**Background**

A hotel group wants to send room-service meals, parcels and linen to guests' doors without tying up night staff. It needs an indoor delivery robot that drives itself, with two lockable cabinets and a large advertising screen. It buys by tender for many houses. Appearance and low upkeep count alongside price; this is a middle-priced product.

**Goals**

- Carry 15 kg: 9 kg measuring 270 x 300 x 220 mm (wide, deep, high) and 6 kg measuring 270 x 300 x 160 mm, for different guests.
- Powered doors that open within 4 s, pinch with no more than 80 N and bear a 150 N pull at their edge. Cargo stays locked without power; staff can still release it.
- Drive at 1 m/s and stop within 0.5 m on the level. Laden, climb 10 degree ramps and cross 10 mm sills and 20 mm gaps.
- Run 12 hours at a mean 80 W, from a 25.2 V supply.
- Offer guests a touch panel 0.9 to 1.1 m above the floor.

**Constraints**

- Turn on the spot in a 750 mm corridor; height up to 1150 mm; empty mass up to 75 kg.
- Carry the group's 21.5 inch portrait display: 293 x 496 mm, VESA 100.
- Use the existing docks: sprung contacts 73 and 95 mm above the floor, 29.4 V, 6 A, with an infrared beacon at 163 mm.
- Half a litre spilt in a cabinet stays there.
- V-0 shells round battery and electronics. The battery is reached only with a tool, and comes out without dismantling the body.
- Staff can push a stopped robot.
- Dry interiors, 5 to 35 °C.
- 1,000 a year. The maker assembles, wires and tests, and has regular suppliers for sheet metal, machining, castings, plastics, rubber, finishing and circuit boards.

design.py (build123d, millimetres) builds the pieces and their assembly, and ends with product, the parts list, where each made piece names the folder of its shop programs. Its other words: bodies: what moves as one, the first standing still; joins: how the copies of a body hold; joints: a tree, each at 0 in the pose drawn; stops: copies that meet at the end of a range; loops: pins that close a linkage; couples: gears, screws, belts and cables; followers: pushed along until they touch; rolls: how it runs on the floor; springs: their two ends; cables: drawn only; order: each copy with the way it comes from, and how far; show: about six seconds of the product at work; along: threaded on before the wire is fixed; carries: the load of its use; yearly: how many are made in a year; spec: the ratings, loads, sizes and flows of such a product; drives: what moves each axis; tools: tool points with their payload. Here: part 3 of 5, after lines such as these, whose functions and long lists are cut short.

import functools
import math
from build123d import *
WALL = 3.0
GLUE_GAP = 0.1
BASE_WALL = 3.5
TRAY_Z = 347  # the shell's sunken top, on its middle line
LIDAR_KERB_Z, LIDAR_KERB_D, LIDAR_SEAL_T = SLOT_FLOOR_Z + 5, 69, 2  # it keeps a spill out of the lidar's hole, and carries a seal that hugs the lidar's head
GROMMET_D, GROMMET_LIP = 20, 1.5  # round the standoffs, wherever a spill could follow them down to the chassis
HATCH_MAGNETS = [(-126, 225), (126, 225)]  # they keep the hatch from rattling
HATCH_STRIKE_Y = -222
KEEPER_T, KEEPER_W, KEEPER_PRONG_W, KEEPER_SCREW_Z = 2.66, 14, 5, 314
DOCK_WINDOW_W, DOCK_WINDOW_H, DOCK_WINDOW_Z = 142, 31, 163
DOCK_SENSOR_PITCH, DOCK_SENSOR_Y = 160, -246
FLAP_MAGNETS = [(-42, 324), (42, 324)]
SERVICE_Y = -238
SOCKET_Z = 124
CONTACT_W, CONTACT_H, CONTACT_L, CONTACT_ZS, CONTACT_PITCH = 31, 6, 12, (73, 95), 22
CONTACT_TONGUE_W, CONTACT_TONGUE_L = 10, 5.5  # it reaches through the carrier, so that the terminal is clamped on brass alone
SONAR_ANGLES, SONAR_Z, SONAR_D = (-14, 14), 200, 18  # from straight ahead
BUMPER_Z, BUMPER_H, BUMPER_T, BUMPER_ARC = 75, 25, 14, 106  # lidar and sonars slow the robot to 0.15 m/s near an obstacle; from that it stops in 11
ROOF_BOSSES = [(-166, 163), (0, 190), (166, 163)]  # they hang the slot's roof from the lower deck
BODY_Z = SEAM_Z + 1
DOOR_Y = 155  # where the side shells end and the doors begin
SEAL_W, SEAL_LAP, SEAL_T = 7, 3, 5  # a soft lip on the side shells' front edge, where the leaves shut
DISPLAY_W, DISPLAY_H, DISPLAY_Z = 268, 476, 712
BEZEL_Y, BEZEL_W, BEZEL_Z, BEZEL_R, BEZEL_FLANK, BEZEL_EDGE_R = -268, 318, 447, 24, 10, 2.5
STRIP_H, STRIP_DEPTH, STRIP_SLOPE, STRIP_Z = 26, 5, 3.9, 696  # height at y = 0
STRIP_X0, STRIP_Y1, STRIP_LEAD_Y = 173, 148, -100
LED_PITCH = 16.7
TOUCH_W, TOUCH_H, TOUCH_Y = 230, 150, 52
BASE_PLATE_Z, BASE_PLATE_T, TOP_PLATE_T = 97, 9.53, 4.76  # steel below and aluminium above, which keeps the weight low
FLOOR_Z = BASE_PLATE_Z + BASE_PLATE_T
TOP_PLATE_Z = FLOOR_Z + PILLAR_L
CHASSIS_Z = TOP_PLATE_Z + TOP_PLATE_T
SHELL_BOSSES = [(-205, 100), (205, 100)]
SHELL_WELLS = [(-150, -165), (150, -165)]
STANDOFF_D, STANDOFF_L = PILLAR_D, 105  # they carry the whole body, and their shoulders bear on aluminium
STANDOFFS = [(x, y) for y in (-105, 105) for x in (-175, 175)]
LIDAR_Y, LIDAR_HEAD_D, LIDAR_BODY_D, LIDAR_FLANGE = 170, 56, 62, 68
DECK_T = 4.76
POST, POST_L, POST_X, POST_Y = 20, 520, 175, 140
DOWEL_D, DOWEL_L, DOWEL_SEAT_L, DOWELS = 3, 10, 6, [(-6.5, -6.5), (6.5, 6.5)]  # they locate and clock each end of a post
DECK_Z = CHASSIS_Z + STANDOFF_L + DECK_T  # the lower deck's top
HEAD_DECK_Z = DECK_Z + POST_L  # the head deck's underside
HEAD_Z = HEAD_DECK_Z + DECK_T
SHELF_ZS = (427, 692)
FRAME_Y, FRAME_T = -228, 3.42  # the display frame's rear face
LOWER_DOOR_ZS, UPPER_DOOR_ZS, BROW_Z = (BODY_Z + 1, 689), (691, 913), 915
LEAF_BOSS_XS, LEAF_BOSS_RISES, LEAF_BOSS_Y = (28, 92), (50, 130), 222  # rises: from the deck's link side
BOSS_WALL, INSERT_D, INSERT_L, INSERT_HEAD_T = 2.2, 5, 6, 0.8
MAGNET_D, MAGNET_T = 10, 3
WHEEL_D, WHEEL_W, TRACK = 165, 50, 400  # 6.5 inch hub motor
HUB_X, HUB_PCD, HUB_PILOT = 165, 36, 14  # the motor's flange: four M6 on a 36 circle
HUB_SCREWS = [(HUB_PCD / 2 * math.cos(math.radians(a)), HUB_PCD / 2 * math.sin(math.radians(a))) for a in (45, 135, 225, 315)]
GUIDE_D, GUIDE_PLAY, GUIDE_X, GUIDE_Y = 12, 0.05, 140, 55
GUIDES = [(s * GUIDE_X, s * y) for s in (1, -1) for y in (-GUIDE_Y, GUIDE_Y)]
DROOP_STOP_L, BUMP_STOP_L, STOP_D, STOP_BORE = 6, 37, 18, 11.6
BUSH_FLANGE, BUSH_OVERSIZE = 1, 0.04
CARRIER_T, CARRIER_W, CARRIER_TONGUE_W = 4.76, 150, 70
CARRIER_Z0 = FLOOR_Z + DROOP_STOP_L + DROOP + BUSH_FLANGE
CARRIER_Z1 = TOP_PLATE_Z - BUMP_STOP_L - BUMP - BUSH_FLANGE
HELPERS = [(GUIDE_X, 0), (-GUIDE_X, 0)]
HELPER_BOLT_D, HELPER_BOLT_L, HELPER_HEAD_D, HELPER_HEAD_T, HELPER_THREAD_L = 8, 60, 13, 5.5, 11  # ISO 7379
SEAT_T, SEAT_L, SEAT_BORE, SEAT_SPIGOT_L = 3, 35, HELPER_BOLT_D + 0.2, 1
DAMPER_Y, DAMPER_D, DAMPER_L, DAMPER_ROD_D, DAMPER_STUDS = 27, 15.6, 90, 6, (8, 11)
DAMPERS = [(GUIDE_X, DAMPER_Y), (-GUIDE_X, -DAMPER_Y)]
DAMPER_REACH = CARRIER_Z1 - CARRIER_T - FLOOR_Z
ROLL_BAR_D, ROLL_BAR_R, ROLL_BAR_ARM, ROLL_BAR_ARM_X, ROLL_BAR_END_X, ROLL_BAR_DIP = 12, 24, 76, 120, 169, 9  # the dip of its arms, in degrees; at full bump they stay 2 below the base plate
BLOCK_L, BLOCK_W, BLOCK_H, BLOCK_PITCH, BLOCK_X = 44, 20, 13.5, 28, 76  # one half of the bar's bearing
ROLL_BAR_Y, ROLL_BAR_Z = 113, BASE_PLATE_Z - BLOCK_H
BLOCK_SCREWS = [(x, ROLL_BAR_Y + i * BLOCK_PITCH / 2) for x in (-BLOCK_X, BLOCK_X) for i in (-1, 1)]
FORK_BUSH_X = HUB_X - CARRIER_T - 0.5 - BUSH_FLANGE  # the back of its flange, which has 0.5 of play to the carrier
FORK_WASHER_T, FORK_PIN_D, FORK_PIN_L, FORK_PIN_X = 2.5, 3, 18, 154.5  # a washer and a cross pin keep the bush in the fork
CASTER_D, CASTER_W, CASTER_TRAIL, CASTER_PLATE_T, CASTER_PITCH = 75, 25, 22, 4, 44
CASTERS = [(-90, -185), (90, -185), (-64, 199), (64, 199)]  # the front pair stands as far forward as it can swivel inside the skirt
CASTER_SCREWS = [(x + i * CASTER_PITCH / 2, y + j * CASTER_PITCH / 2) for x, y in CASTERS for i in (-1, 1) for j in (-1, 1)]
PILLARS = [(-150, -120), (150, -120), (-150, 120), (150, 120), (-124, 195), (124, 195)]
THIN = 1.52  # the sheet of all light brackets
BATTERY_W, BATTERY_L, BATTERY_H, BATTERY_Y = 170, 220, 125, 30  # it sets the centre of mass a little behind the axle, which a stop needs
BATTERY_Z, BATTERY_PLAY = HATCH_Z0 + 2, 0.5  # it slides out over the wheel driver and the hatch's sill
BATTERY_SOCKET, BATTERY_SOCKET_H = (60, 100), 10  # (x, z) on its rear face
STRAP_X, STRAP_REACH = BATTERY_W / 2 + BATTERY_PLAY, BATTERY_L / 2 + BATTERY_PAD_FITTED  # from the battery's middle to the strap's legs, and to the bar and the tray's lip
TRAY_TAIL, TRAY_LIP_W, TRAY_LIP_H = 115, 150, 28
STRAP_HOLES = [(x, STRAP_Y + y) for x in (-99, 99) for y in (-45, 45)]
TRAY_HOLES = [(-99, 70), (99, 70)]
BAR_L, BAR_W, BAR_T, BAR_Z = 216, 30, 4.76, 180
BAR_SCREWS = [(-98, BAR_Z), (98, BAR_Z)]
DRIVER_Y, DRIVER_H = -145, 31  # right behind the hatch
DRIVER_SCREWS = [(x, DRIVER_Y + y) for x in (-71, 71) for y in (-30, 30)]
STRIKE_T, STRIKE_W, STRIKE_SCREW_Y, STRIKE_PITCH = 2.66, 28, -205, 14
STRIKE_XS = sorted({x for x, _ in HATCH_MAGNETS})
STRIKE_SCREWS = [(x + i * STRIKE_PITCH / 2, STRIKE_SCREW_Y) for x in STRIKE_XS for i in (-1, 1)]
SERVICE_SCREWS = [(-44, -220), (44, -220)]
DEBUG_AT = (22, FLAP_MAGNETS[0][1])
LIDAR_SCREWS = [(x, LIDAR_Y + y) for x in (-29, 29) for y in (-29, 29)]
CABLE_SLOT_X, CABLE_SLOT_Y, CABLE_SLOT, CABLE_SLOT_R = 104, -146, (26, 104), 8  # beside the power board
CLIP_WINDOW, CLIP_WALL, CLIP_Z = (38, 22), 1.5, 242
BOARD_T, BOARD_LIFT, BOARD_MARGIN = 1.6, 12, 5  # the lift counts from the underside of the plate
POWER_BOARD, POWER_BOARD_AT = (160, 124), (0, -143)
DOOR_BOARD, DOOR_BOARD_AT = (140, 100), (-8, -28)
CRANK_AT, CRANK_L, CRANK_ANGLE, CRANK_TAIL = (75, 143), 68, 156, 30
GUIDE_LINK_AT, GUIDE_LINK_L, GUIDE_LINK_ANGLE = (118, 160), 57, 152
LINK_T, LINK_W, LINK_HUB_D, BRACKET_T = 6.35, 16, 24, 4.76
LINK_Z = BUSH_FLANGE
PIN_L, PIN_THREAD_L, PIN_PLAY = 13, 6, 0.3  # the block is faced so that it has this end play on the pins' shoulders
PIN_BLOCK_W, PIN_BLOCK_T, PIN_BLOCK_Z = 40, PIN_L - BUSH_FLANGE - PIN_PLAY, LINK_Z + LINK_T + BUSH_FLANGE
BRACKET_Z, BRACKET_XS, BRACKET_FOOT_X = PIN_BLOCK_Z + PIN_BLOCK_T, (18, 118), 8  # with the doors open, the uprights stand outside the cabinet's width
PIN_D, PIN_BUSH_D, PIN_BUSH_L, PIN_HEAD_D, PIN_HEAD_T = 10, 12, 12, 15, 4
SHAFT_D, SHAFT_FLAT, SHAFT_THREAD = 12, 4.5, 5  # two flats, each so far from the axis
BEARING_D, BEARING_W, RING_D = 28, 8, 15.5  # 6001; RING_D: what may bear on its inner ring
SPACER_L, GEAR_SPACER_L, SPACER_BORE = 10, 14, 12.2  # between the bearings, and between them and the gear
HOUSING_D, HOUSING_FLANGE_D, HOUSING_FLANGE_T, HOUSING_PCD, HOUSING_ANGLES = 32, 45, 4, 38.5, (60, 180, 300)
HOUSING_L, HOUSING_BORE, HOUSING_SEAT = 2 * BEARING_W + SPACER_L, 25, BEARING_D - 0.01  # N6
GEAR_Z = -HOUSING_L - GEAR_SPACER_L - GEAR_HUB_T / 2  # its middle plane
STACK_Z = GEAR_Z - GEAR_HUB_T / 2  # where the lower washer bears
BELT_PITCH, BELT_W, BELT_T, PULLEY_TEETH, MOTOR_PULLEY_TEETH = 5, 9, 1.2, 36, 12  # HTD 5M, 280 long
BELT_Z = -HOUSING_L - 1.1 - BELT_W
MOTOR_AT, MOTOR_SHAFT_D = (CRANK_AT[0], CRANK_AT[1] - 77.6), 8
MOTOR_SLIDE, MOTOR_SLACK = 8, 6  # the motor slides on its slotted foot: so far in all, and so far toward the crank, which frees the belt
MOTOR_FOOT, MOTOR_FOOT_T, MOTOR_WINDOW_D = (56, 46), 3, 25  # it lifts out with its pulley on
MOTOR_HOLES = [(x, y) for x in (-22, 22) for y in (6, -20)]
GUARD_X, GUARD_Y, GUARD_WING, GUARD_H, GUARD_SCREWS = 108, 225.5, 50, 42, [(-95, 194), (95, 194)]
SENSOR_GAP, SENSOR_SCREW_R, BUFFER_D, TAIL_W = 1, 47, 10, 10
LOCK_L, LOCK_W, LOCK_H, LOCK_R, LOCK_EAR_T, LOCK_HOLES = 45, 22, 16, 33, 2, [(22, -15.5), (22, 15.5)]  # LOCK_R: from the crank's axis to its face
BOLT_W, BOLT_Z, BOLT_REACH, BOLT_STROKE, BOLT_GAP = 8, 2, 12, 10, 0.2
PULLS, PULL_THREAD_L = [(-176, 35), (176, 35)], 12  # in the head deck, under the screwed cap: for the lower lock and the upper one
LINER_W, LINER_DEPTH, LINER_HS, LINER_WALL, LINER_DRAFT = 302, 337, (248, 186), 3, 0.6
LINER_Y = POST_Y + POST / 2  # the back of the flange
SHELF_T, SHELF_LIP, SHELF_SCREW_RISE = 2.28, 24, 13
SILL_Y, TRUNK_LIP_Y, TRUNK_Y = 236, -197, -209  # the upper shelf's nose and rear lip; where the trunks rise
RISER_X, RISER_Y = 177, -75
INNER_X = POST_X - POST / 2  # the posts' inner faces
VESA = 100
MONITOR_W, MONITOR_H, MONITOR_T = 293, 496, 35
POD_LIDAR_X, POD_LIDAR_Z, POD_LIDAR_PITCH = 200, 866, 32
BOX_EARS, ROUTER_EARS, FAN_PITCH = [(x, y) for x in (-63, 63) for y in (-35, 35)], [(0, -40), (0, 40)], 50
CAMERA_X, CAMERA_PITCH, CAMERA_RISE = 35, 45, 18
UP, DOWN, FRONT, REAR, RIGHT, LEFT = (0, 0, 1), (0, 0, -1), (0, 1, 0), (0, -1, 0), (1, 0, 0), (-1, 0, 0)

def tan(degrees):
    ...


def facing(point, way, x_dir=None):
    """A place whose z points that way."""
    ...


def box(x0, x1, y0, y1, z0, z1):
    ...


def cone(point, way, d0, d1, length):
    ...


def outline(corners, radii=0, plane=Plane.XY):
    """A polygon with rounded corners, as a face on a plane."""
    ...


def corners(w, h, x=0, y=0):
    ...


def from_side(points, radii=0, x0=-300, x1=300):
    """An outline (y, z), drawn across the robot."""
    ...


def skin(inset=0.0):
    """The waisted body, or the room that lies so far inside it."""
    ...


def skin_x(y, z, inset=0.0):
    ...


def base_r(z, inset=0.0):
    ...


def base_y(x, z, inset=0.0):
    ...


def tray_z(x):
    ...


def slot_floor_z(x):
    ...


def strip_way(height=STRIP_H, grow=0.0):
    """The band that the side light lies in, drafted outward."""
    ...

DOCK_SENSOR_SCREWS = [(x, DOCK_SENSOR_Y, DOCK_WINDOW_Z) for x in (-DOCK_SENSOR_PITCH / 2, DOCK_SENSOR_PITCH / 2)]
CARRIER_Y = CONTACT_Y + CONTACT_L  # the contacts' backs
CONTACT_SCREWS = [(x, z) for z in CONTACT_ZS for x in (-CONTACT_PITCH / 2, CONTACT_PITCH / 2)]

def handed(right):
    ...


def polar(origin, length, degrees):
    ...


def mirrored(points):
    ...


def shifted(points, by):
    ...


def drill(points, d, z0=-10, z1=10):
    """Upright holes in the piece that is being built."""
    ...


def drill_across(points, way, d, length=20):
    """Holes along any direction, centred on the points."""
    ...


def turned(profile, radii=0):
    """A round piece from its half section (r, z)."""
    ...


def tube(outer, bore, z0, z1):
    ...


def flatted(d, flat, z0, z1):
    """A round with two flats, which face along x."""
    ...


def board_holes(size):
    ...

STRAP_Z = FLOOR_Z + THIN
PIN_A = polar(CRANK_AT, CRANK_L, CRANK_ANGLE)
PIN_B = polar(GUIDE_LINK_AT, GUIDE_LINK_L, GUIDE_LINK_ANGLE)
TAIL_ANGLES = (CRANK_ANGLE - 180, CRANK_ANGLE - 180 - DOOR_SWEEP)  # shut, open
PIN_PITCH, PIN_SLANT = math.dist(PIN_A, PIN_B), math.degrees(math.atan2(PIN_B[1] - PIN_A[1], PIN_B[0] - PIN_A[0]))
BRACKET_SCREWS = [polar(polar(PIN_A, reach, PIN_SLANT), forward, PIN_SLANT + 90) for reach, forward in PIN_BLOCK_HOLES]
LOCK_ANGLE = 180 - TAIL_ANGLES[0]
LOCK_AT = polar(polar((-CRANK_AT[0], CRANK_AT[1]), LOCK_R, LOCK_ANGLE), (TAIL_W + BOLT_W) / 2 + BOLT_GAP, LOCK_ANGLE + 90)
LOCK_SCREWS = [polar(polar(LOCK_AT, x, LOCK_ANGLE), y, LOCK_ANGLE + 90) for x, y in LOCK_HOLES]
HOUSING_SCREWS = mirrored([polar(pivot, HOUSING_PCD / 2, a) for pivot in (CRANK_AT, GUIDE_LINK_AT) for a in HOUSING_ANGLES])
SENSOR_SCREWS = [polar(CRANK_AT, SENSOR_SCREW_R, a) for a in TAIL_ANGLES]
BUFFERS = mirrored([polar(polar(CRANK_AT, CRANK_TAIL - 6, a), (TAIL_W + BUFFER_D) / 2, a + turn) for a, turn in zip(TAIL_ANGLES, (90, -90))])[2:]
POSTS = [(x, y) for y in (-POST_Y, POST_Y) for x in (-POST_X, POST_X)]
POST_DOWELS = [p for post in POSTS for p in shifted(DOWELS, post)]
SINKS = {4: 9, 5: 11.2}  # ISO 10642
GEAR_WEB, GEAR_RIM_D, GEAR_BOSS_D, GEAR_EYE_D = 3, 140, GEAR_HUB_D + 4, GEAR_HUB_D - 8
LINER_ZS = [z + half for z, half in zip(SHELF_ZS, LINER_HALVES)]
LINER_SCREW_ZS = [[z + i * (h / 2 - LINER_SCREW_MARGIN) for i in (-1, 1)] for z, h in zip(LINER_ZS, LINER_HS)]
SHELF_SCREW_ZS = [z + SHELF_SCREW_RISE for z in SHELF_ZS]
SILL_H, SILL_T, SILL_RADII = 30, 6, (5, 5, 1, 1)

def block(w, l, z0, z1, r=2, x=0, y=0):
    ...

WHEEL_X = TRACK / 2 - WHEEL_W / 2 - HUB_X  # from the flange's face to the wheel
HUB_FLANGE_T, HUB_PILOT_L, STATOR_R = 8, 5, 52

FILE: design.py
def make_hub_wheel():
    r, z0, z1 = WHEEL_D / 2, WHEEL_X, WHEEL_X + WHEEL_W
    grooves = [p for z in (z0 + 17, z1 - 19) for p in ((r, z), (r - 2, z), (r - 2, z + 2), (r, z + 2))]
    room = [(10.05, z0 + 42.1), (10.05, z0 + 38), (STATOR_R + 0.5, z0 + 38), (STATOR_R + 0.5, z0 + 12), (10.05, z0 + 12)]
    profile = [*room, (10.05, z0), (30, z0), (34, z0 + 3), (60, z0 + 3), (62, z0), (r, z0), *grooves, (r, z1), (62, z1), (60, z1 - 3), (34, z1 - 3), (30, z1), (0, z1), (0, z0 + 42.1)]
    with BuildPart() as wheel:
        revolve(outline(profile, [12 if p in ((r, z0), (r, z1)) else 0 for p in profile], Plane.XZ), Axis.Z)
    return wheel.part


CASTER_TOP = BASE_PLATE_Z - CASTER_PLATE_T


def make_caster_plate():
    with BuildPart() as plate:
        add(block(60, 60, CASTER_TOP, BASE_PLATE_Z, 6))
        add(turned([(r, CASTER_TOP - drop) for r, drop in [(0, 13), (9, 13), (9, 10.1), (5, 10.1), (5, 6), (21, 6), (22, 0), (0, 0)]]))
        drill(corners(CASTER_PITCH, CASTER_PITCH), 6.6, CASTER_TOP - 6, BASE_PLATE_Z)
    return plate.part


def make_caster_fork():
    axle, inner = (-CASTER_TRAIL, CASTER_D / 2), CASTER_W / 2 + 0.3
    cheek = [(axle[0] - 11, axle[1] - 14), (axle[0] + 9, axle[1] - 14), (16, CASTER_TOP - 9), (-17, CASTER_TOP - 9), (axle[0] - 11, axle[1] + 8)]
    with BuildPart() as fork:
        add(tube(46, 10.1, CASTER_TOP - 10, CASTER_TOP - 6.05))
        add([from_side(cheek, (8, 8, 0, 0, 15), x, x + 2.5) for x in (inner, -inner - 2.5)])
        add(cone((-inner - 4, *axle), (1, 0, 0), 8, 8, 2 * inner + 8))
    return fork.part


def make_caster_wheel():
    r, half = CASTER_D / 2, CASTER_W / 2
    profile = [(4.05, -half), (10, -half), (12, 3 - half), (26, 3 - half), (28, -half), (r, -half), (r, half), (28, half), (26, half - 3), (12, half - 3), (10, half), (4.05, half)]
    with BuildPart() as wheel:
        revolve(outline(profile, [6 * (p[0] == r) for p in profile], Plane.XZ), Axis.Z)
    return wheel.part


def make_guide_bush():
    """Slit, so that its barb snaps through the carrier; the rod then keeps it spread."""
    bore, outer, barb_z = GUIDE_D / 2 + 0.015, GUIDE_D / 2 + 1, BUSH_FLANGE + CARRIER_T + 0.1
    with BuildPart() as bush:
        add(turned([(bore, 0), (10, 0), (10, BUSH_FLANGE), (outer, BUSH_FLANGE), (outer, barb_z), (outer + 0.35, barb_z), (outer - 0.3, 9), (bore, 9)]))
        add(box(0, 11, -1.2, 1.2, 0, 9), mode=Mode.SUBTRACT)
    return bush.part


def make_bar_block():
    """One of two like halves, which meet on z = 0; the bar runs along x."""
    with BuildPart() as half:
        add(block(BLOCK_W, BLOCK_L, 0, BLOCK_H, 3))
        drill_across([(0, 0, 0)], (1, 0, 0), ROLL_BAR_D + 0.15, BLOCK_W)
        drill([(0, -BLOCK_PITCH / 2), (0, BLOCK_PITCH / 2)], 6.6, 0, BLOCK_H)
    return half.part


def make_fork_bush():
    """It turns on an end of the roll bar, and slides in the carrier's fork."""
    bore, outer = (ROLL_BAR_D + 0.06) / 2, ROLL_BAR_D / 2 + 1
    return turned([(bore, 0), (10, 0), (10, BUSH_FLANGE), (outer, BUSH_FLANGE), (outer, 8.7), (outer - 0.3, 9), (bore, 9)])


def make_damper_body():
    low = -DAMPER_STUDS[0]
    return turned([(0, low), (2, low), (2.5, low + 0.5), (2.5, 0), (DAMPER_D / 2, 0), (DAMPER_D / 2, DAMPER_L), (DAMPER_ROD_D / 2 + 0.05, DAMPER_L), (DAMPER_ROD_D / 2 + 0.05, 5), (0, 5)])


def make_damper_rod():
    """Its origin is the collar's face, under the carrier's flange."""
    r, high = DAMPER_ROD_D / 2, DAMPER_STUDS[1]
    return turned([(0, -DAMPER_L), (r, -DAMPER_L), (r, -4), (4.5, -4), (4.5, 0), (2.5, 0), (2.5, high - 0.5), (2, high), (0, high)])


TERMINAL_T, TERMINAL_REACH, TERMINAL_D = 0.8, 14, 4


def make_ring_terminal():
    """Its barrel points along x."""
    with BuildPart() as terminal:
        add([cone((0, 0, 0), (0, 0, 1), 6, 6, TERMINAL_T), box(0, 8, -1.5, 1.5, 0, TERMINAL_T), cone((7, 0, TERMINAL_D / 2 - 0.2), (1, 0, 0), TERMINAL_D, TERMINAL_D, TERMINAL_REACH - 7)])
        drill([(0, 0)], 3.2)
    return terminal.part


def make_pin_bush():
    """Pressed in, and captive between the pin's head and the link."""
    bore, outer = PIN_D / 2 + 0.015, (PIN_BUSH_D + BUSH_OVERSIZE) / 2
    return turned([(bore, 0), (9, 0), (9, BUSH_FLANGE), (outer, BUSH_FLANGE), (outer, PIN_BUSH_L - 0.3), (outer - 0.3, PIN_BUSH_L), (bore, PIN_BUSH_L)])


def make_battery():
    rear, (x, z) = -BATTERY_L / 2, BATTERY_SOCKET
    with BuildPart() as battery:
        add(block(BATTERY_W, BATTERY_L, 0, BATTERY_H, 6))
        fillet(battery.edges().group_by(Axis.Z)[0] + battery.edges().group_by(Axis.Z)[-1], 3)
        add(block(10, 2 * BATTERY_SOCKET_H, z - 9, z + 9, 2, x, rear))  # XT60 socket
        add(block(90, 48, 76, 88, 10, -10, rear).cut(block(78, 38, 70, 90, 5, -10, rear)))  # handle
    return battery.part


def make_slot_grommet():
    ring = lambda grow, z0, z1: block(CABLE_SLOT[0] + 2 * grow, CABLE_SLOT[1] + 2 * grow, z0, z1, CABLE_SLOT_R + grow)
    with BuildPart() as grommet:
        add([ring(1.5, -1.5, 0), ring(0, 0, TOP_PLATE_T), ring(1.5, TOP_PLATE_T, TOP_PLATE_T + 1.5)])
        add(ring(-2, -2, TOP_PLATE_T + 2), mode=Mode.SUBTRACT)
    return grommet.part


def make_standoff_grommet():
    """A push-in grommet with a barb below; its origin lies on the wall's upper face."""
    bore, groove, tip = STANDOFF_D / 2 - 0.2, GROMMET_D / 2, -BASE_WALL - 2 * GROMMET_LIP
    return turned([(bore, tip), (groove - 0.5, tip), (groove + 0.8, -BASE_WALL), (groove, -BASE_WALL), (groove, 0), (groove + 2, 0), (groove + 2, GROMMET_LIP), (bore, GROMMET_LIP)])


def make_lidar_seal():
    return tube(LIDAR_KERB_D - 1, LIDAR_HEAD_D - 2, 0, LIDAR_SEAL_T)


def make_cable_clip():
    """It sticks on z = 0, and the leads run along y; its latch is left out."""
    w, h = CLIP_WINDOW
    with BuildPart() as clip:
        extrude(outline(corners(w + 2 * CLIP_WALL, h + 2 * CLIP_WALL, 0, h / 2 + CLIP_WALL), (0, 0, 3, 3), Plane.XZ), 6, both=True)
        extrude(outline(corners(w, h, 0, h / 2 + CLIP_WALL), 1.5, Plane.XZ), 6, both=True, mode=Mode.SUBTRACT)
    return clip.part


def make_door_stop():
    """Edge trim on the upper shelf's nose; its origin is the middle of the edge."""
    with BuildPart() as trim:
        add(from_side(corners(12, 12, -2, 0), (5, 1.5, 1.5, 5), -50, 50))
        add(box(-51, 51, -9, 0, 0.15 - SHELF_T / 2, SHELF_T / 2 - 0.15), mode=Mode.SUBTRACT)
    return trim.part


def make_wheel_driver():
    with BuildPart() as driver:
        add([block(150, 97, 0, 3, 3), block(130, 97, 3, DRIVER_H, 3)])
        add([block(3, 80, DRIVER_H - 4, DRIVER_H, 0, x) for x in range(-48, 54, 6)], mode=Mode.SUBTRACT)
        drill(shifted(DRIVER_SCREWS, (0, -DRIVER_Y)), 4.5)
    return driver.part


LIDAR_PLUG = (-26, -7.5)  # (y, z)


def make_main_lidar():
    """It hangs under the top plate by its flange, and comes out downward into the battery's bay."""
    top = TRAY_Z - BASE_WALL - 3 - TOP_PLATE_Z
    with BuildPart() as lidar:
        add([block(LIDAR_FLANGE, LIDAR_FLANGE, -3, 0, 5), block(20, 12, -12, -3, 2, 0, LIDAR_PLUG[0] + 6)])
        add(turned([(0, 0), (LIDAR_BODY_D / 2, 0), (LIDAR_BODY_D / 2, 25), (LIDAR_HEAD_D / 2, 27), (LIDAR_HEAD_D / 2 - 1, top - 2), (LIDAR_HEAD_D / 2 - 3, top), (0, top)]))
        drill(shifted(LIDAR_SCREWS, (0, -LIDAR_Y)), 3.4)
    return lidar.part


def make_side_lidar():
    with BuildPart() as lidar:
        add(block(42, 42, 0, 20, 5))
        add(turned([(0, 20), (19, 20), (18, 42), (16, 44), (0, 44)]))
        drill(corners(POD_LIDAR_PITCH, POD_LIDAR_PITCH), 3, 0, 7)
    return lidar.part


def make_sonar():
    return turned([(0, -18), (SONAR_D / 2 - 0.5, -18), (SONAR_D / 2 - GLUE_GAP, -17), (SONAR_D / 2 - GLUE_GAP, 0), (11, 0), (10.5, 1.5), (7, 1.5), (7, 1), (0, 1)])


def make_bumper_edge():
    low, high = base_r(BUMPER_Z) + GLUE_GAP, base_r(BUMPER_Z + BUMPER_H) + GLUE_GAP
    section = outline([(low, BUMPER_Z), (low + BUMPER_T, BUMPER_Z + 3), (high + BUMPER_T, BUMPER_Z + BUMPER_H - 3), (high, BUMPER_Z + BUMPER_H)], (0, 8, 8, 0), Plane.XZ.rotated((0, 0, 90 - BUMPER_ARC / 2)))
    with BuildPart() as edge:
        revolve(section, Axis.Z, BUMPER_ARC)
    return edge.part


def make_dock_sensor():
    with BuildPart() as sensor:
        add([block(DOCK_SENSOR_PITCH + 12, 14, -3, 0, 3), block(110, 20, -8, 4, 3)])
        add([cone((x, 0, 4), (0, 0, 1), 6, 5, 3) for x in (-42, -14, 14, 42)])
        drill([(x, 0) for x, _, _ in DOCK_SENSOR_SCREWS], 4.5)
    return sensor.part


PANEL_THREAD_L = 12


def panel_part(head, length):
    """A switch or socket for a 16 mm hole: its head (r, z) above the panel's face, its threaded barrel below."""
    return turned([(0, -length), (6.5, -length), (6.5, -PANEL_THREAD_L), (8, -PANEL_THREAD_L), (8, 0), *head])


def make_charge_socket():
    with BuildPart() as socket:
        add(panel_part([(11, 0), (11, 1.2), (10, 2), (6.5, 2), (6.5, -6), (0, -6)], 18))
        add([cone((x, 0, -6), (0, 0, 1), 2, 2, 6) for x in (-3, 3)])
    return socket.part


def make_debug_socket():
    with BuildPart() as socket:
        add(panel_part([(10, 0), (10, 2), (0, 2)], 18))
        add(block(9, 3.4, -5, 2, 1.5), mode=Mode.SUBTRACT)
    return socket.part


def make_push_button():
    return panel_part([(9, 0), (9, 1.5), (6, 1.5), (6, 3), (0, 3)], 22)


def make_stop_button():
    return panel_part([(10, 0), (10, 3), (7, 3), (7, 7), (15, 7), (15, 11), (10, 15), (0, 16)], 28)


def make_nut(thread, across, height):
    with BuildPart() as nut:
        with BuildSketch():
            RegularPolygon(across / 2, 6, major_radius=False)
            Circle(thread / 2, mode=Mode.SUBTRACT)
        extrude(amount=height)
    return nut.part


MOTOR_END_Y = -102


def make_door_motor():
    """Bevel stage on a slotted foot, planetary stages, motor and encoder; the origin is the output shaft's root."""
    with BuildPart() as motor:
        add([block(32, MOTOR_FOOT[1], 0, 25, 3, 0, -8), block(*MOTOR_FOOT, 0, MOTOR_FOOT_T, 3, 0, -8)])
        add([cone((0, -31, 12.5), (0, -1, 0), 24.4, 24.4, 51), cone((0, MOTOR_END_Y, 12.5), (0, 1, 0), 22, 22, 20)])
        drill([(0, 0)], MOTOR_SHAFT_D + 0.1, 0, 20)
        with BuildSketch():
            with Locations(*shifted(MOTOR_HOLES, (0, MOTOR_SLIDE / 2 - MOTOR_SLACK))):
                SlotCenterToCenter(MOTOR_SLIDE, 4.5, 90)
        extrude(amount=MOTOR_FOOT_T, mode=Mode.SUBTRACT)
    return motor.part


PULLEY_ZS = (BELT_Z - 0.5, BELT_Z + BELT_W + 0.5)
MOTOR_FLAT, MOTOR_HUB_R, SET_SCREW_Z = MOTOR_SHAFT_D / 2 - 0.5, 9.5, PULLEY_ZS[1] + 5


def make_door_motor_shaft():
    with BuildPart() as shaft:
        add(cone((0, 0, 19.9), (0, 0, -1), MOTOR_SHAFT_D, MOTOR_SHAFT_D, 19.9 - PULLEY_ZS[0]))
        add(box(MOTOR_FLAT, 10, -10, 10, PULLEY_ZS[0], -10), mode=Mode.SUBTRACT)
    return shaft.part


def pitch_r(teeth):
    """Pulleys and belt meet on the pitch line; their teeth are left out."""
    return teeth * BELT_PITCH / math.pi / 2


def make_motor_pulley():
    r, (low, high) = pitch_r(MOTOR_PULLEY_TEETH), PULLEY_ZS
    with BuildPart() as pulley:
        add(turned([(0, low - 0.8), (r + 2, low - 0.8), (r + 2, low), (r, low), (r, high), (r + 2, high), (r + 2, high + 0.8), (MOTOR_HUB_R, high + 0.8), (MOTOR_HUB_R, high + 9), (0, high + 9)]))
        drill([(0, 0)], MOTOR_SHAFT_D + 0.03, low - 2, 0)
        add(cone((0, 0, SET_SCREW_Z), (1, 0, 0), 4, 4, 11), mode=Mode.SUBTRACT)
    return pulley.part


def make_crank_pulley():
    """Without flanges, so that the belt slips off it."""
    r, hub_r, (low, high) = pitch_r(PULLEY_TEETH), GEAR_EYE_D / 2 - 1, PULLEY_ZS
    with BuildPart() as pulley:
        add(turned([(0, -HOUSING_L - GEAR_SPACER_L), (hub_r, -HOUSING_L - GEAR_SPACER_L), (hub_r, low), (r, low), (r, high), (RING_D / 2, high), (RING_D / 2, -HOUSING_L), (0, -HOUSING_L)]))
        add(flatted(SHAFT_D + 0.05, SHAFT_FLAT + 0.03, STACK_Z, 0), mode=Mode.SUBTRACT)
    return pulley.part


def make_belt():
    def loop(grow):
        big, small = pitch_r(PULLEY_TEETH) + grow, pitch_r(MOTOR_PULLEY_TEETH) + grow
        lean = math.degrees(math.asin((big - small) / math.dist(CRANK_AT, MOTOR_AT)))
        a, b = [polar(CRANK_AT, big, t) for t in (-lean, 90, 180 + lean)], [polar(MOTOR_AT, small, t) for t in (180 + lean, 270, -lean)]
        return Plane.XY.offset(BELT_Z) * Face(Wire([Edge.make_three_point_arc(*a), Edge.make_line(a[2], b[0]), Edge.make_three_point_arc(*b), Edge.make_line(b[2], a[0])]))
    with BuildPart() as belt:
        extrude(loop(BELT_T), BELT_W, (0, 0, 1))
        extrude(loop(0), BELT_W, (0, 0, 1), mode=Mode.SUBTRACT)
    return belt.part


def make_door_sensor():
    """Its origin is its screw; its face looks toward -x."""
    reach = SENSOR_SCREW_R - CRANK_TAIL - SENSOR_GAP
    with BuildPart() as sensor:
        add(block(reach + 7, 8, 0, 8, 1, (7 - reach) / 2))
        drill([(0, 0)], 3.2)
    return sensor.part


def make_door_buffer():
    return turned([(0, -4), (1.5, -4), (1.5, 0), (BUFFER_D / 2, 0), (BUFFER_D / 2, 7), (BUFFER_D / 2 - 1, 8), (0, 8)])


BOLT_COLLAR = (2, 8)  # where it lies in the lock, thrown


def make_door_lock():
    """Its origin lies on the deck, under the middle of its face; the bolt points along -x."""
    half, (front, rear) = BOLT_W / 2 + 0.05, BOLT_COLLAR
    with BuildPart() as lock:
        add([block(LOCK_L, LOCK_W, 0, LOCK_H, 1, LOCK_L / 2), block(14, LOCK_W + 18, 0, LOCK_EAR_T, 3, LOCK_HOLES[0][0])])
        add([box(-1, front, -half, half, BOLT_Z - 0.05, BOLT_Z + BOLT_W + 0.05), box(front, rear + BOLT_STROKE, -half - 2, half + 2, BOLT_Z - 0.05, BOLT_Z + BOLT_W + 0.05)], mode=Mode.SUBTRACT)
        drill(LOCK_HOLES, 4.5)
    return lock.part


def make_lock_bolt():
    """The crank's tail pushes it back by its bevel as the leaves shut."""
    half, (front, rear) = BOLT_W / 2, BOLT_COLLAR
    with BuildPart() as bolt:
        extrude(outline([(-BOLT_REACH, -half), (front, -half), (front, half), (BOLT_W - BOLT_REACH, half), (-BOLT_REACH, 0.5 - half)], 0, Plane.XY.offset(BOLT_Z)), BOLT_W)
        add(box(front, rear, -half - 2, half + 2, BOLT_Z, BOLT_Z + BOLT_W))
    return bolt.part


def make_lock_pull():
    """Bush and knob of a Bowden cable; the knob's travel is left out."""
    with BuildPart() as pull:
        add(turned([(0, -PULL_THREAD_L), (3, -PULL_THREAD_L), (3, 0), (1.5, 0), (1.5, 12), (6, 14), (6, 18), (5, 19), (0, 19)]))
        with BuildSketch():
            RegularPolygon(5, 6, major_radius=False)
        extrude(amount=3)
    return pull.part


def make_inner_ring():
    return tube(15.8, SHAFT_D, 0, BEARING_W)


def make_outer_ring():
    return tube(BEARING_D, 16.1, 0, BEARING_W)


def make_display():
    """z runs from the back, which has the VESA 100 holes, to the picture."""
    with BuildPart() as display:
        add(block(MONITOR_W, MONITOR_H, 0, MONITOR_T))
        drill(corners(VESA, VESA), 4, 0, 9)
    return display.part


def make_display_glass():
    with BuildPart() as glass:
        add(block(DISPLAY_W + 1, DISPLAY_H + 1, MONITOR_T, FRAME_Y - BEZEL_Y - 1, 1.5))
    return glass.part


def make_touchscreen():
    with BuildPart() as screen:
        add([block(TOUCH_W + 16, TOUCH_H + 16, GLUE_GAP, 2, 8), block(TOUCH_W, TOUCH_H, -8, GLUE_GAP, 3)])
    return screen.part


def eared_box(w, l, h, ears):
    with BuildPart() as unit:
        add(block(w, l, 0, h, 4))
        add([block(*((16, 12) if abs(x) > abs(y) else (12, 16)), 0, 2, 2, x - math.copysign(2, x) * (abs(x) > abs(y)), y - math.copysign(2, y) * (abs(y) > abs(x))) for x, y in ears])
        drill(ears, 4.5)
    return unit.part


def make_navigation_computer():
    with BuildPart() as computer:
        add(eared_box(112, 110, 45, BOX_EARS))
        add([tube(d, d - 6, 42, 46) for d in (28, 42, 56, 70)], mode=Mode.SUBTRACT)  # its fan's grille
    return computer.part


def make_android_computer():
    return eared_box(112, 90, 22, BOX_EARS)


def make_router():
    with BuildPart() as router:
        add(eared_box(56, 66, 22, ROUTER_EARS))
        add([cone((x, 24, 22), (0, 0, 1), 9, 7, 45) for x in (-18, 18)])  # Wi-Fi and 4G aerials
    return router.part


def make_fan():
    with BuildPart() as fan:
        add(block(60, 60, 0, 15, 4))
        drill([(0, 0)], 56, 0, 15)
        add([cone((0, 0, 0), (0, 0, 1), 24, 24, 14), block(58, 3, 0, 2, 0), block(3, 58, 0, 2, 0)])
        with PolarLocations(19, 7):
            with Locations(Location((0, 0, 8), (40, 0, 0))):
                Box(16, 12, 1)
        drill(corners(FAN_PITCH, FAN_PITCH), 4.5, 0, 15)
    return fan.part


def make_speaker():
    with BuildPart() as speaker:
        add(block(42, 56, -20, 0, 5))
        add(cone((0, 0, -5), (0, 0, 1), 16, 34, 5), mode=Mode.SUBTRACT)
    return speaker.part


def make_depth_camera():
    with BuildPart() as camera:
        add(block(60, 17, 0, 11, 6))
        add([cone((x, 0, 11), (0, 0, 1), 8, 7, 1) for x in (-20, 0, 20)])
        drill([(i * CAMERA_PITCH / 2, 0) for i in (-1, 1)], 3, 0, 7)
    return camera.part


@functools.cache
def make_right_led_tape():
    """It follows the floor of the side shell's groove."""
    diodes = [(skin_x(y, z := STRIP_Z + y * tan(STRIP_SLOPE), STRIP_DEPTH), y, z) for y in (STRIP_Y1 - 12 - k * LED_PITCH for k in range(21))]
    with BuildPart() as tape:
        add(skin(STRIP_DEPTH - 0.8))
        add(strip_way(STRIP_H - 12, -2), mode=Mode.INTERSECT)
        add([box(x - 2, x + 1.4, y - 1.7, y + 1.7, z - 1.7, z + 1.7) for x, y, z in diodes])
        add(skin(STRIP_DEPTH - GLUE_GAP), mode=Mode.SUBTRACT)
    return tape.part


def make_left_led_tape():
    return handed(make_right_led_tape())


@functools.cache
def make_right_edge_seal():
    """It follows the side shell's front edge, and is stuck to its inside."""
    with BuildPart() as seal:
        add(skin(0.3))
        add(box(130, 300, DOOR_Y - SEAL_LAP, DOOR_Y + SEAL_W, BODY_Z, UPPER_DOOR_ZS[1]), mode=Mode.INTERSECT)
        add([skin(SEAL_T), box(100, 310, 100, DOOR_Y + GLUE_GAP, 340, 1000).cut(skin(WALL + GLUE_GAP))], mode=Mode.SUBTRACT)
    return seal.part


def make_left_edge_seal():
    return handed(make_right_edge_seal())


# ================================================================ standard parts
HEADS = {"Button": ("ISO7380", {3: (5.7, 1.65, 2), 4: (7.6, 2.2, 2.5), 5: (9.5, 2.75, 3), 6: (10.5, 3.3, 4)}),  # diameter, height, key
         "Cap": ("ISO4762", {3: (5.5, 3, 2.5), 4: (7, 4, 3), 5: (8.5, 5, 4), 6: (10, 6, 5)}),
         "Countersunk": ("ISO10642", {4: (SINKS[4], 0, 2.5), 5: (SINKS[5], 0, 3)}),
         "Flange": ("flanged button head screw ISO 7380-2", {4: (9.4, 2.2, 2.5), 6: (13.6, 3.3, 4)}),
         "Set": ("ISO4026", {4: (4, 0, 2)})}


def socket_screw(profile, top, key, depth):
    with BuildPart() as screw:
        add(turned(profile))
        with BuildSketch(Plane.XY.offset(top)):
            RegularPolygon(key / 2, 6, major_radius=False)
        extrude(amount=-depth, mode=Mode.SUBTRACT)
    return screw.part


def make_screw(kind, d, length):
    across, high, key = HEADS[kind][1][d]
    r, rim = d / 2, across / 2
    head = {"Button": [(r, 0), (rim, 0), (rim, 0.15 * high), (0.9 * rim, 0.4 * high), (0.45 * rim, high)], "Cap": [(r, 0), (rim, 0), (rim, 0.9 * high), (0.9 * rim, high)],
            "Countersunk": [(r, r - rim), (rim, 0)], "Set": [(r, 0)], "Flange": [(r, 0), (rim, 0), (rim, 0.35 * high), (0.75 * rim, 0.35 * high), (0.4 * rim, high)]}[kind]
    return socket_screw([(0, -length), (0.78 * r, -length), (r, 0.22 * r - length), *head, (0, high)], high, key, 0.55 * (high or d))


def shoulder_screw(d, length, head_d, head_t, thread_l, key):
    """With an M6 thread; its origin is the end of the shoulder."""
    r, top = d / 2 - 0.015, length + head_t
    return socket_screw([(0, -thread_l), (2.5, -thread_l), (3, 0.5 - thread_l), (3, 0), (r, 0), (r, length), (head_d / 2, length), (head_d / 2, top), (0, top)], top, key, 3.5)


def make_link_pin():
    return shoulder_screw(PIN_D, PIN_L, PIN_HEAD_D, PIN_HEAD_T, PIN_THREAD_L, 5)


def make_helper_bolt():
    return shoulder_screw(HELPER_BOLT_D, HELPER_BOLT_L, HELPER_HEAD_D, HELPER_HEAD_T, HELPER_THREAD_L, 4)


def make_spring_pin():
    """As it sits in its hole; its slit is left out."""
    return tube(FORK_PIN_D, FORK_PIN_D - 1.2, -FORK_PIN_L / 2, FORK_PIN_L / 2)


def make_fork_washer():
    return tube(24, 13, 0, FORK_WASHER_T)


def make_dowel():
    r = DOWEL_D / 2
    return turned([(0, 0), (r - 0.3, 0), (r, 0.3), (r, DOWEL_L - 0.3), (r - 0.3, DOWEL_L), (0, DOWEL_L)])


WASHER_T, WAVE_WASHER_T = 1.2, 0.5


def make_shaft_washer():
    return tube(15, 5.3, 0, WASHER_T)


def make_wave_washer():
    return tube(7, 3.2, 0, WAVE_WASHER_T)


def make_insert():
    return tube(INSERT_D, 4, -INSERT_L, 0)


def make_headed_insert():
    """Its head bridges a wide hole."""
    return turned([(2, 0), (2, -INSERT_HEAD_T - INSERT_L), (INSERT_D / 2, -INSERT_HEAD_T - INSERT_L), (INSERT_D / 2, -INSERT_HEAD_T), (4.2, -INSERT_HEAD_T), (4.2, 0)])


def make_clinch_nut(thread):
    shank, body = {4: (5.4, 7.9), 5: (6.4, 8.7)}[thread]
    return turned([(thread / 2, -0.9), (shank / 2, -0.9), (shank / 2, 0), (body / 2, 0), (body / 2, 2), (thread / 2, 2)])


def make_board_standoff(length):
    return tube(4.2, 3, 0, length)


def make_magnet():
    return turned([(0, 0), (MAGNET_D / 2, 0), (MAGNET_D / 2, MAGNET_T), (0, MAGNET_T)])


def make_liner_foot():
    return turned([(0, -3), (4.2, -3), (5, 0), (0, 0)])


# ================================================================ where the copies stand
HERE, ABOUT_TURN = Location(), Location((0, 0, 0), (0, 0, 180))
SIDES = {"right": HERE, "left": ABOUT_TURN}
DRIVES = {"lower": Location((0, 0, DECK_Z)), "upper": Location((0, 0, HEAD_DECK_Z), (0, 180, 0))}  # the upper drive is the lower one turned over
FITTED = {}  # piece: [(job, place)]; a job names the copies that go in together


def fit(piece, job, *places):
    FITTED.setdefault(piece, []).extend((job, place) for place in places)


def level(points, z, way=UP, frame=HERE):
    return [frame * facing((x, y, z), way, RIGHT) for x, y in points]


def upright(points, y, way, frame=HERE):
    return [frame * facing((x, y, z), way, RIGHT) for x, z in points]


def turned_at(point, z, degrees):
    return Location((*point, z), (0, 0, degrees))

def fit_chassis():
    fit("Base plate", "base plate", Location((0, 0, BASE_PLATE_Z)))
    for k, (x, y) in enumerate(CASTERS, 1):
        fit("Caster plate", f"caster {k}", Location((x, y, 0)))
        fit("Caster fork", f"caster {k}", Location((x, y, 0)))
        fit("Caster wheel", f"caster {k}", facing((x, y - CASTER_TRAIL, CASTER_D / 2), RIGHT))
    fit("Button screw M6x12", "caster screws", *level(CASTER_SCREWS, CASTER_TOP, DOWN))
    fit("Pillar", "pillars", *level(PILLARS, FLOOR_Z))
    fit("Guide rod", "pillars", *level(GUIDES, FLOOR_Z))
    fit("Flange screw M6x16", "lower pillar screws", *level(PILLARS + GUIDES, BASE_PLATE_Z, DOWN))
    fit("Droop stop", "droop stops", *level(GUIDES, FLOOR_Z))
    for side, turn in SIDES.items():
        hub, guides = turn * facing((HUB_X, 0, WHEEL_D / 2), RIGHT, FRONT), GUIDES[:2]
        fit("Wheel carrier", f"{side} carrier", turn * Location((HUB_X, 0, WHEEL_D / 2)))
        fit("Guide bush", f"{side} guide bushes", *level(guides, CARRIER_Z0 - BUSH_FLANGE, UP, turn), *level(guides, CARRIER_Z1 + BUSH_FLANGE, DOWN, turn))
        fit("Hub motor stator", f"{side} motor", hub)
        fit("Hub motor wheel", f"{side} motor", hub)
        fit("Button screw M6x12", f"{side} hub screws", *level(HUB_SCREWS, -CARRIER_T, DOWN, hub))
    fit("Damper body", "dampers", *level(DAMPERS, FLOOR_Z))
    fit("Damper rod", "dampers", *level(DAMPERS, FLOOR_Z + DAMPER_REACH))
    fit("Nut M5", "damper nuts", *level(DAMPERS, CARRIER_Z1))
    fit("Helper spring", "helper springs", *level(HELPERS, CARRIER_Z1 + SEAT_T))
    fit("Helper seat", "helper seats", *level(HELPERS, CARRIER_Z1))
    fit("Helper bolt", "helper bolts", *level(HELPERS, TOP_PLATE_Z, DOWN))
    fit("Nut M6", "helper nuts", *level(HELPERS, CHASSIS_Z))
    fit("Suspension spring", "springs", *level(GUIDES, CARRIER_Z1))
    fit("Bump stop", "bump stops", *level(GUIDES, TOP_PLATE_Z - BUMP_STOP_L))
    bar, blocks = Location((0, ROLL_BAR_Y, ROLL_BAR_Z), (ROLL_BAR_DIP, 0, 0)), [(-BLOCK_X, ROLL_BAR_Y), (BLOCK_X, ROLL_BAR_Y)]
    fit("Roll bar", "roll bar", bar)
    for piece, job, x in (("Fork bush", "fork bushes", FORK_BUSH_X), ("Fork washer", "fork washers", FORK_BUSH_X - FORK_WASHER_T)):
        fit(piece, job, *[bar * facing((s * x, -ROLL_BAR_ARM, 0), (s, 0, 0)) for s in (1, -1)])
    fit("Spring pin", "fork pins", *upright(mirrored([(FORK_PIN_X, 0)]), -ROLL_BAR_ARM, REAR, bar))
    fit("Bar block", "upper blocks", *level(blocks, ROLL_BAR_Z))
    fit("Bar block", "lower blocks", *level(blocks, ROLL_BAR_Z, DOWN))
    fit("Button screw M6x35", "block screws", *level(BLOCK_SCREWS, ROLL_BAR_Z - BLOCK_H, DOWN))
    bay = Location((0, BATTERY_Y, 0))
    fit("Battery tray", "tray", bay * Location((0, 0, FLOOR_Z)))
    fit("Battery pad", "tray pad", *upright([(0, BATTERY_Z + TRAY_LIP_H / 2)], STRAP_REACH, REAR, bay))
    fit("Battery", "battery", bay * Location((0, 0, BATTERY_Z)))
    fit("Battery strap", "strap", bay * Location((0, 0, STRAP_Z)))
    fit("Clinch nut M5", "strap nuts", *upright(BAR_SCREWS, THIN - STRAP_REACH, FRONT, bay))
    fit("Battery bar", "battery bar", *upright([(0, BAR_Z)], -STRAP_REACH, REAR, bay))
    fit("Battery pad", "bar pad", *upright([(0, BAR_Z)], -STRAP_REACH, FRONT, bay))
    fit("Button screw M5x10", "bar screws", *upright(BAR_SCREWS, -STRAP_REACH - BAR_T, REAR, bay))
    fit("Button screw M5x10", "strap screws", *level(STRAP_HOLES, STRAP_Z + THIN, UP, bay), *level(TRAY_HOLES, STRAP_Z, UP, bay))
    fit("Cable clip", "strap clips", *[facing((s * (STRAP_X + THIN), BATTERY_Y, CLIP_Z), (s, 0, 0), UP) for s in (1, -1)])
    fit("Wheel driver", "wheel driver", Location((0, DRIVER_Y, FLOOR_Z)))
    fit("Button screw M4x8", "driver screws", *level(DRIVER_SCREWS, FLOOR_Z + 3))
    fit("Top plate", "top plate", Location((0, 0, TOP_PLATE_Z)))
    fit("Flange screw M6x12", "upper pillar screws", *level(PILLARS + GUIDES, CHASSIS_Z))
    fit("Hatch strike", "strikes", *level([(x, HATCH_STRIKE_Y) for x in STRIKE_XS], TOP_PLATE_Z))
    fit("Button screw M4x8", "strike screws", *level(STRIKE_SCREWS, TOP_PLATE_Z - STRIKE_T, DOWN))
    fit("Slot grommet", "grommets", *level(mirrored([(CABLE_SLOT_X, CABLE_SLOT_Y)]), TOP_PLATE_Z))
    fit("Standoff", "standoffs", *level(STANDOFFS, CHASSIS_Z))
    fit("Flange screw M6x12", "lower standoff screws", *level(STANDOFFS, TOP_PLATE_Z, DOWN))
    for name, size, at, underside in (("Power board", POWER_BOARD, POWER_BOARD_AT, TOP_PLATE_Z), ("Door board", DOOR_BOARD, DOOR_BOARD_AT, HEAD_DECK_Z)):
        holes = shifted(board_holes(size), at)
        fit("Board standoff M3x12", f"{name} standoffs", *level(holes, underside))
        fit(name, name, Location((*at, underside + BOARD_LIFT)))
        fit("Button screw M3x6", f"{name} screws", *level(holes, underside + BOARD_LIFT + BOARD_T))
    fit("Main lidar", "main lidar", Location((0, LIDAR_Y, TOP_PLATE_Z)))
    fit("Button screw M3x8", "lidar screws", *level(LIDAR_SCREWS, TOP_PLATE_Z - 3, DOWN))
    fit("Service bracket", "service bracket", Location((0, SERVICE_Y, CHASSIS_Z)))
    fit("Button screw M4x6", "service screws", *level(SERVICE_SCREWS, CHASSIS_Z + THIN))
    fit("Debug socket", "debug socket", *upright([DEBUG_AT], SERVICE_Y, REAR))
    fit("Panel nut", "debug nut", *upright([DEBUG_AT], SERVICE_Y + THIN, FRONT))
    fit("Clinch nut M4", "keeper nut", *upright([(0, KEEPER_SCREW_Z)], SERVICE_Y + THIN, FRONT))
    fit("Hatch keeper", "keeper", *upright([(0, KEEPER_SCREW_Z)], SERVICE_Y, REAR))
    fit("Button screw M4x8", "keeper screw", *upright([(0, KEEPER_SCREW_Z)], SERVICE_Y - KEEPER_T, REAR))


def fit_base_shell():
    for piece in ("Base shell", "Rub ring", "Bumper edge", "Contact carrier", "Battery hatch", "Dock window", "Service flap"):
        fit(piece, piece, HERE)
    fit("Lidar seal", "lidar seal", Location((0, LIDAR_Y, LIDAR_KERB_Z + GLUE_GAP)))
    fit("Standoff grommet", "standoff grommets", *[Location((x, y, slot_floor_z(x) if y > 0 else tray_z(x))) for x, y in STANDOFFS])
    fit("Charging contact", "contacts", *upright([(0, z) for z in CONTACT_ZS], CARRIER_Y, REAR))
    fit("Button screw M3x8", "contact screws", *upright(CONTACT_SCREWS, CARRIER_Y + WALL, FRONT))
    studs, tongue_y = [(0, z) for z in CONTACT_ZS], CARRIER_Y + CONTACT_TONGUE_L
    fit("Ring terminal", "terminals", *upright(studs, tongue_y, FRONT))
    fit("Wave washer M3", "terminal washers", *upright(studs, tongue_y + TERMINAL_T, FRONT))
    fit("Button screw M3x6", "terminal screws", *upright(studs, tongue_y + TERMINAL_T + WAVE_WASHER_T, FRONT))
    fit("Charge socket", "charge socket", *upright([(0, SOCKET_Z)], -base_r(SOCKET_Z - 11), REAR))
    fit("Panel nut", "socket nut", *upright([(0, SOCKET_Z)], base_y(11, SOCKET_Z + 5, BASE_WALL), FRONT))
    fit("Sonar", "sonars", *[facing((*polar((0, 0), base_r(SONAR_Z - 11), 90 - a), SONAR_Z), (*polar((0, 0), 1, 90 - a), 0)) for a in SONAR_ANGLES])
    fit("Headed insert M4", "base inserts", *level(SHELL_BOSSES, CHASSIS_Z, DOWN))
    fit("Insert M4", "base inserts", *level(ROOF_BOSSES, DECK_Z - DECK_T))
    fit("Flange screw M4x10", "base screws", *level(SHELL_BOSSES, TOP_PLATE_Z, DOWN), *level(SHELL_WELLS, CHASSIS_Z + WALL))
    fit("Magnet", "hatch magnets", *upright(HATCH_MAGNETS, HATCH_STRIKE_Y, REAR))
    fit("Magnet", "flap magnets", *upright(FLAP_MAGNETS, SERVICE_Y, REAR))
    spots = [(x, z) for x, _, z in DOCK_SENSOR_SCREWS]
    fit("Insert M4", "hatch inserts", *upright(spots, DOCK_SENSOR_Y, FRONT))
    fit("Dock sensor", "dock sensor", *upright([(0, DOCK_WINDOW_Z)], DOCK_SENSOR_Y, REAR))
    fit("Button screw M4x8", "dock sensor screws", *upright(spots, DOCK_SENSOR_Y + 3, FRONT))


HANDS = {"driven": 1, "geared": -1}  # the crank that the belt turns, and the one that its gear turns
LINKS = {"crank": (CRANK_AT, CRANK_ANGLE, STACK_Z), "guide": (GUIDE_LINK_AT, GUIDE_LINK_ANGLE, -HOUSING_L)}  # pivot, angle when shut, and where the shaft's last washer bears
LEAVES = {("lower", "driven"): "Lower right door", ("lower", "geared"): "Lower left door", ("upper", "driven"): "Upper left door", ("upper", "geared"): "Upper right door"}


def fit_door_drive(drive, frame):
    fit("Button screw M3x8", f"{drive} housing screws", *level(HOUSING_SCREWS, -DECK_T - HOUSING_FLANGE_T, DOWN, frame))
    for hand, s in HANDS.items():
        job = f"{drive} {hand}"
        handed_points, handed_angle = lambda *points: [(s * x, y) for x, y in points], lambda a: a if s > 0 else 180 - a
        for link, (pivot, angle, end) in LINKS.items():
            axis, arm = handed_points(pivot), f"{job} {link}"
            on_shaft = lambda z: frame * turned_at(*axis, z, handed_angle(angle))
            fit("Bearing housing", f"{arm} housing", frame * turned_at(*axis, 0, 90 - 90 * s))
            for seat, z in (("near", -BEARING_W), ("far", -HOUSING_L)):
                fit("Bearing inner ring", f"{arm} {seat} bearing", on_shaft(z))
                fit("Bearing outer ring", f"{arm} {seat} bearing", on_shaft(z))
            fit("Shaft spacer", f"{arm} spacer", on_shaft(-BEARING_W - SPACER_L))
            fit(f"{link.title()} shaft", f"{arm} shaft", on_shaft(0))
            fit("Crank" if link == "crank" else "Guide link", arm, on_shaft(LINK_Z))
            fit("Shaft washer", f"{arm} washer", on_shaft(LINK_Z + LINK_T))
            fit("Button screw M5x10", f"{arm} screw", on_shaft(LINK_Z + LINK_T + WASHER_T))
            fit("Shaft washer", f"{arm} end washer", on_shaft(end - WASHER_T))
            fit("Button screw M5x10", f"{arm} end screw", *level(axis, end - WASHER_T, DOWN, frame))
            if link == "crank":
                fit(*(("Crank pulley", f"{job} pulley", on_shaft(0)) if s > 0 else ("Gear spacer", f"{job} pulley", on_shaft(-HOUSING_L - GEAR_SPACER_L))))
                fit("Door gear", f"{job} gear", on_shaft(GEAR_Z))
                fit("Gear hub", f"{job} gear", on_shaft(GEAR_Z))
        pins = handed_points(PIN_A, PIN_B)
        fit("Pin block", f"{job} block", frame * turned_at(pins[0], PIN_BLOCK_Z, handed_angle(PIN_SLANT)) * (HERE if s > 0 else Location((0, 0, PIN_BLOCK_T), (180, 0, 0))))
        fit("Pin bush", f"{job} bushes", *level(pins, LINK_Z + LINK_T, UP, frame))
        fit("Link pin", f"{job} crank pin", *level(pins[:1], LINK_Z + LINK_T, UP, frame))
        fit("Link pin", f"{job} guide pin", *level(pins[1:], LINK_Z + LINK_T, UP, frame))
        fit("Right door bracket" if s > 0 else "Left door bracket", f"{job} bracket", frame)
        fit("Countersunk screw M5x16", f"{job} bracket screws", *level(handed_points(*BRACKET_SCREWS), BRACKET_Z + BRACKET_T, UP, frame))
        bosses = [(s * x, z) for x in LEAF_BOSS_XS for z in LEAF_BOSS_RISES]
        fit(LEAVES[drive, hand], f"{job} leaf", HERE)
        fit("Insert M4", f"{job} leaf inserts", *upright(bosses, LEAF_BOSS_Y, REAR, frame))
        fit("Button screw M4x10", f"{job} leaf screws", *upright(bosses, LEAF_BOSS_Y - BRACKET_T, REAR, frame))
    motor = frame * Location((*MOTOR_AT, 0))
    fit("Door motor", f"{drive} motor", motor)
    fit("Door motor shaft", f"{drive} motor", motor)
    fit("Button screw M4x8", f"{drive} motor screws", *level(MOTOR_HOLES, MOTOR_FOOT_T, UP, motor))
    fit("Motor pulley", f"{drive} motor pulley", motor)
    fit("Set screw M4x6", f"{drive} set screw", motor * facing((MOTOR_FLAT + 6, 0, SET_SCREW_Z), RIGHT))
    fit("Door belt", f"{drive} belt", frame)
    fit("Door sensor", f"{drive} sensors", *[frame * turned_at(p, 0, a) for p, a in zip(SENSOR_SCREWS, TAIL_ANGLES)])
    fit("Button screw M3x12", f"{drive} sensor screws", *level(SENSOR_SCREWS, 8, UP, frame))
    fit("Door buffer", f"{drive} buffers", *level(BUFFERS, 0, UP, frame))
    fit("Door lock", f"{drive} lock", frame * turned_at(LOCK_AT, 0, LOCK_ANGLE))
    fit("Lock bolt", f"{drive} lock", frame * turned_at(LOCK_AT, 0, LOCK_ANGLE))
    fit("Button screw M4x6", f"{drive} lock screws", *level(LOCK_SCREWS, LOCK_EAR_T, UP, frame))


def post_screws(ys, zs):
    """From outside through the posts, into the clinch nuts that take them."""
    return [facing((s * (POST_X + POST / 2), y, z), (s, 0, 0)) for s in (1, -1) for y in ys for z in zs]


def fit_frame():
    fit("Lower deck", "lower deck", Location((0, 0, DECK_Z - DECK_T)))
    fit("Gear guard", "guard", Location((0, 0, DECK_Z - DECK_T)))
    fit("Clinch nut M4", "guard nuts", *level(GUARD_SCREWS, DECK_Z - DECK_T - THIN, DOWN))
    fit("Countersunk screw M4x10", "guard screws", *level(GUARD_SCREWS, DECK_Z))
    fit("Countersunk screw M4x10", "roof screws", *level(ROOF_BOSSES, DECK_Z))
    fit("Head deck", "upper deck", Location((0, 0, HEAD_DECK_Z)))
    fit("Flange screw M6x12", "upper standoff screws", *level(STANDOFFS, DECK_Z))
    fit("Post", "posts", *[turned_at((x, y), DECK_Z, 0 if x > 0 else 180) for x, y in POSTS])
    fit("Dowel", "lower dowels", *level(POST_DOWELS, DECK_Z + DOWEL_SEAT_L, DOWN))
    fit("Dowel", "upper dowels", *level(POST_DOWELS, HEAD_DECK_Z - DOWEL_SEAT_L))
    fit("Cap screw M6x16", "lower post screws", *level(POSTS, DECK_Z - DECK_T, DOWN))
    fit("Cap screw M6x16", "upper post screws", *level(POSTS, HEAD_Z))
    for drive, shelf_z, screw_z, liner_z, liner_screws in zip(DRIVES, SHELF_ZS, SHELF_SCREW_ZS, LINER_ZS, LINER_SCREW_ZS):
        screws = post_screws((-POST_Y, POST_Y), [screw_z])
        fit(f"{drive.title()} shelf", f"{drive} shelf", Location((0, 0, shelf_z)))
        fit("Clinch nut M5", f"{drive} shelf nuts", *[at * Location((0, 0, -POST - SHELF_T), (180, 0, 0)) for at in screws])
        fit("Countersunk screw M5x25", f"{drive} shelf screws", *screws)
        fit("Liner foot", f"{drive} feet", *level([(x, LINER_Y - 3 / tan(LINER_DRAFT)) for x in (-115, 115)], shelf_z, DOWN))
        fit("Cable clip", f"{drive} riser clips", *[facing((s * INNER_X, RISER_Y, screw_z), (s, 0, 0), FRONT) for s in (1, -1)])
        fit(f"{drive.title()} liner", f"{drive} liner", Location((0, LINER_Y, liner_z)))
        fit("Liner sill", f"{drive} sill", *upright([(0, shelf_z + LINER_WALL + SILL_T * tan(LINER_DRAFT) + GLUE_GAP + SILL_H / 2)], LINER_Y, REAR))
        fit("Button screw M4x10", f"{drive} liner screws", *upright([(x, z) for x in (-POST_X, POST_X) for z in liner_screws], LINER_Y + LINER_WALL, FRONT))
    fit("Cable clip", "trunk clip", facing((0, TRUNK_LIP_Y, SHELF_SCREW_ZS[1]), REAR, RIGHT))
    fit("Door stop", "door stop", Location((0, SILL_Y, SHELF_ZS[1] - SHELF_T / 2)))
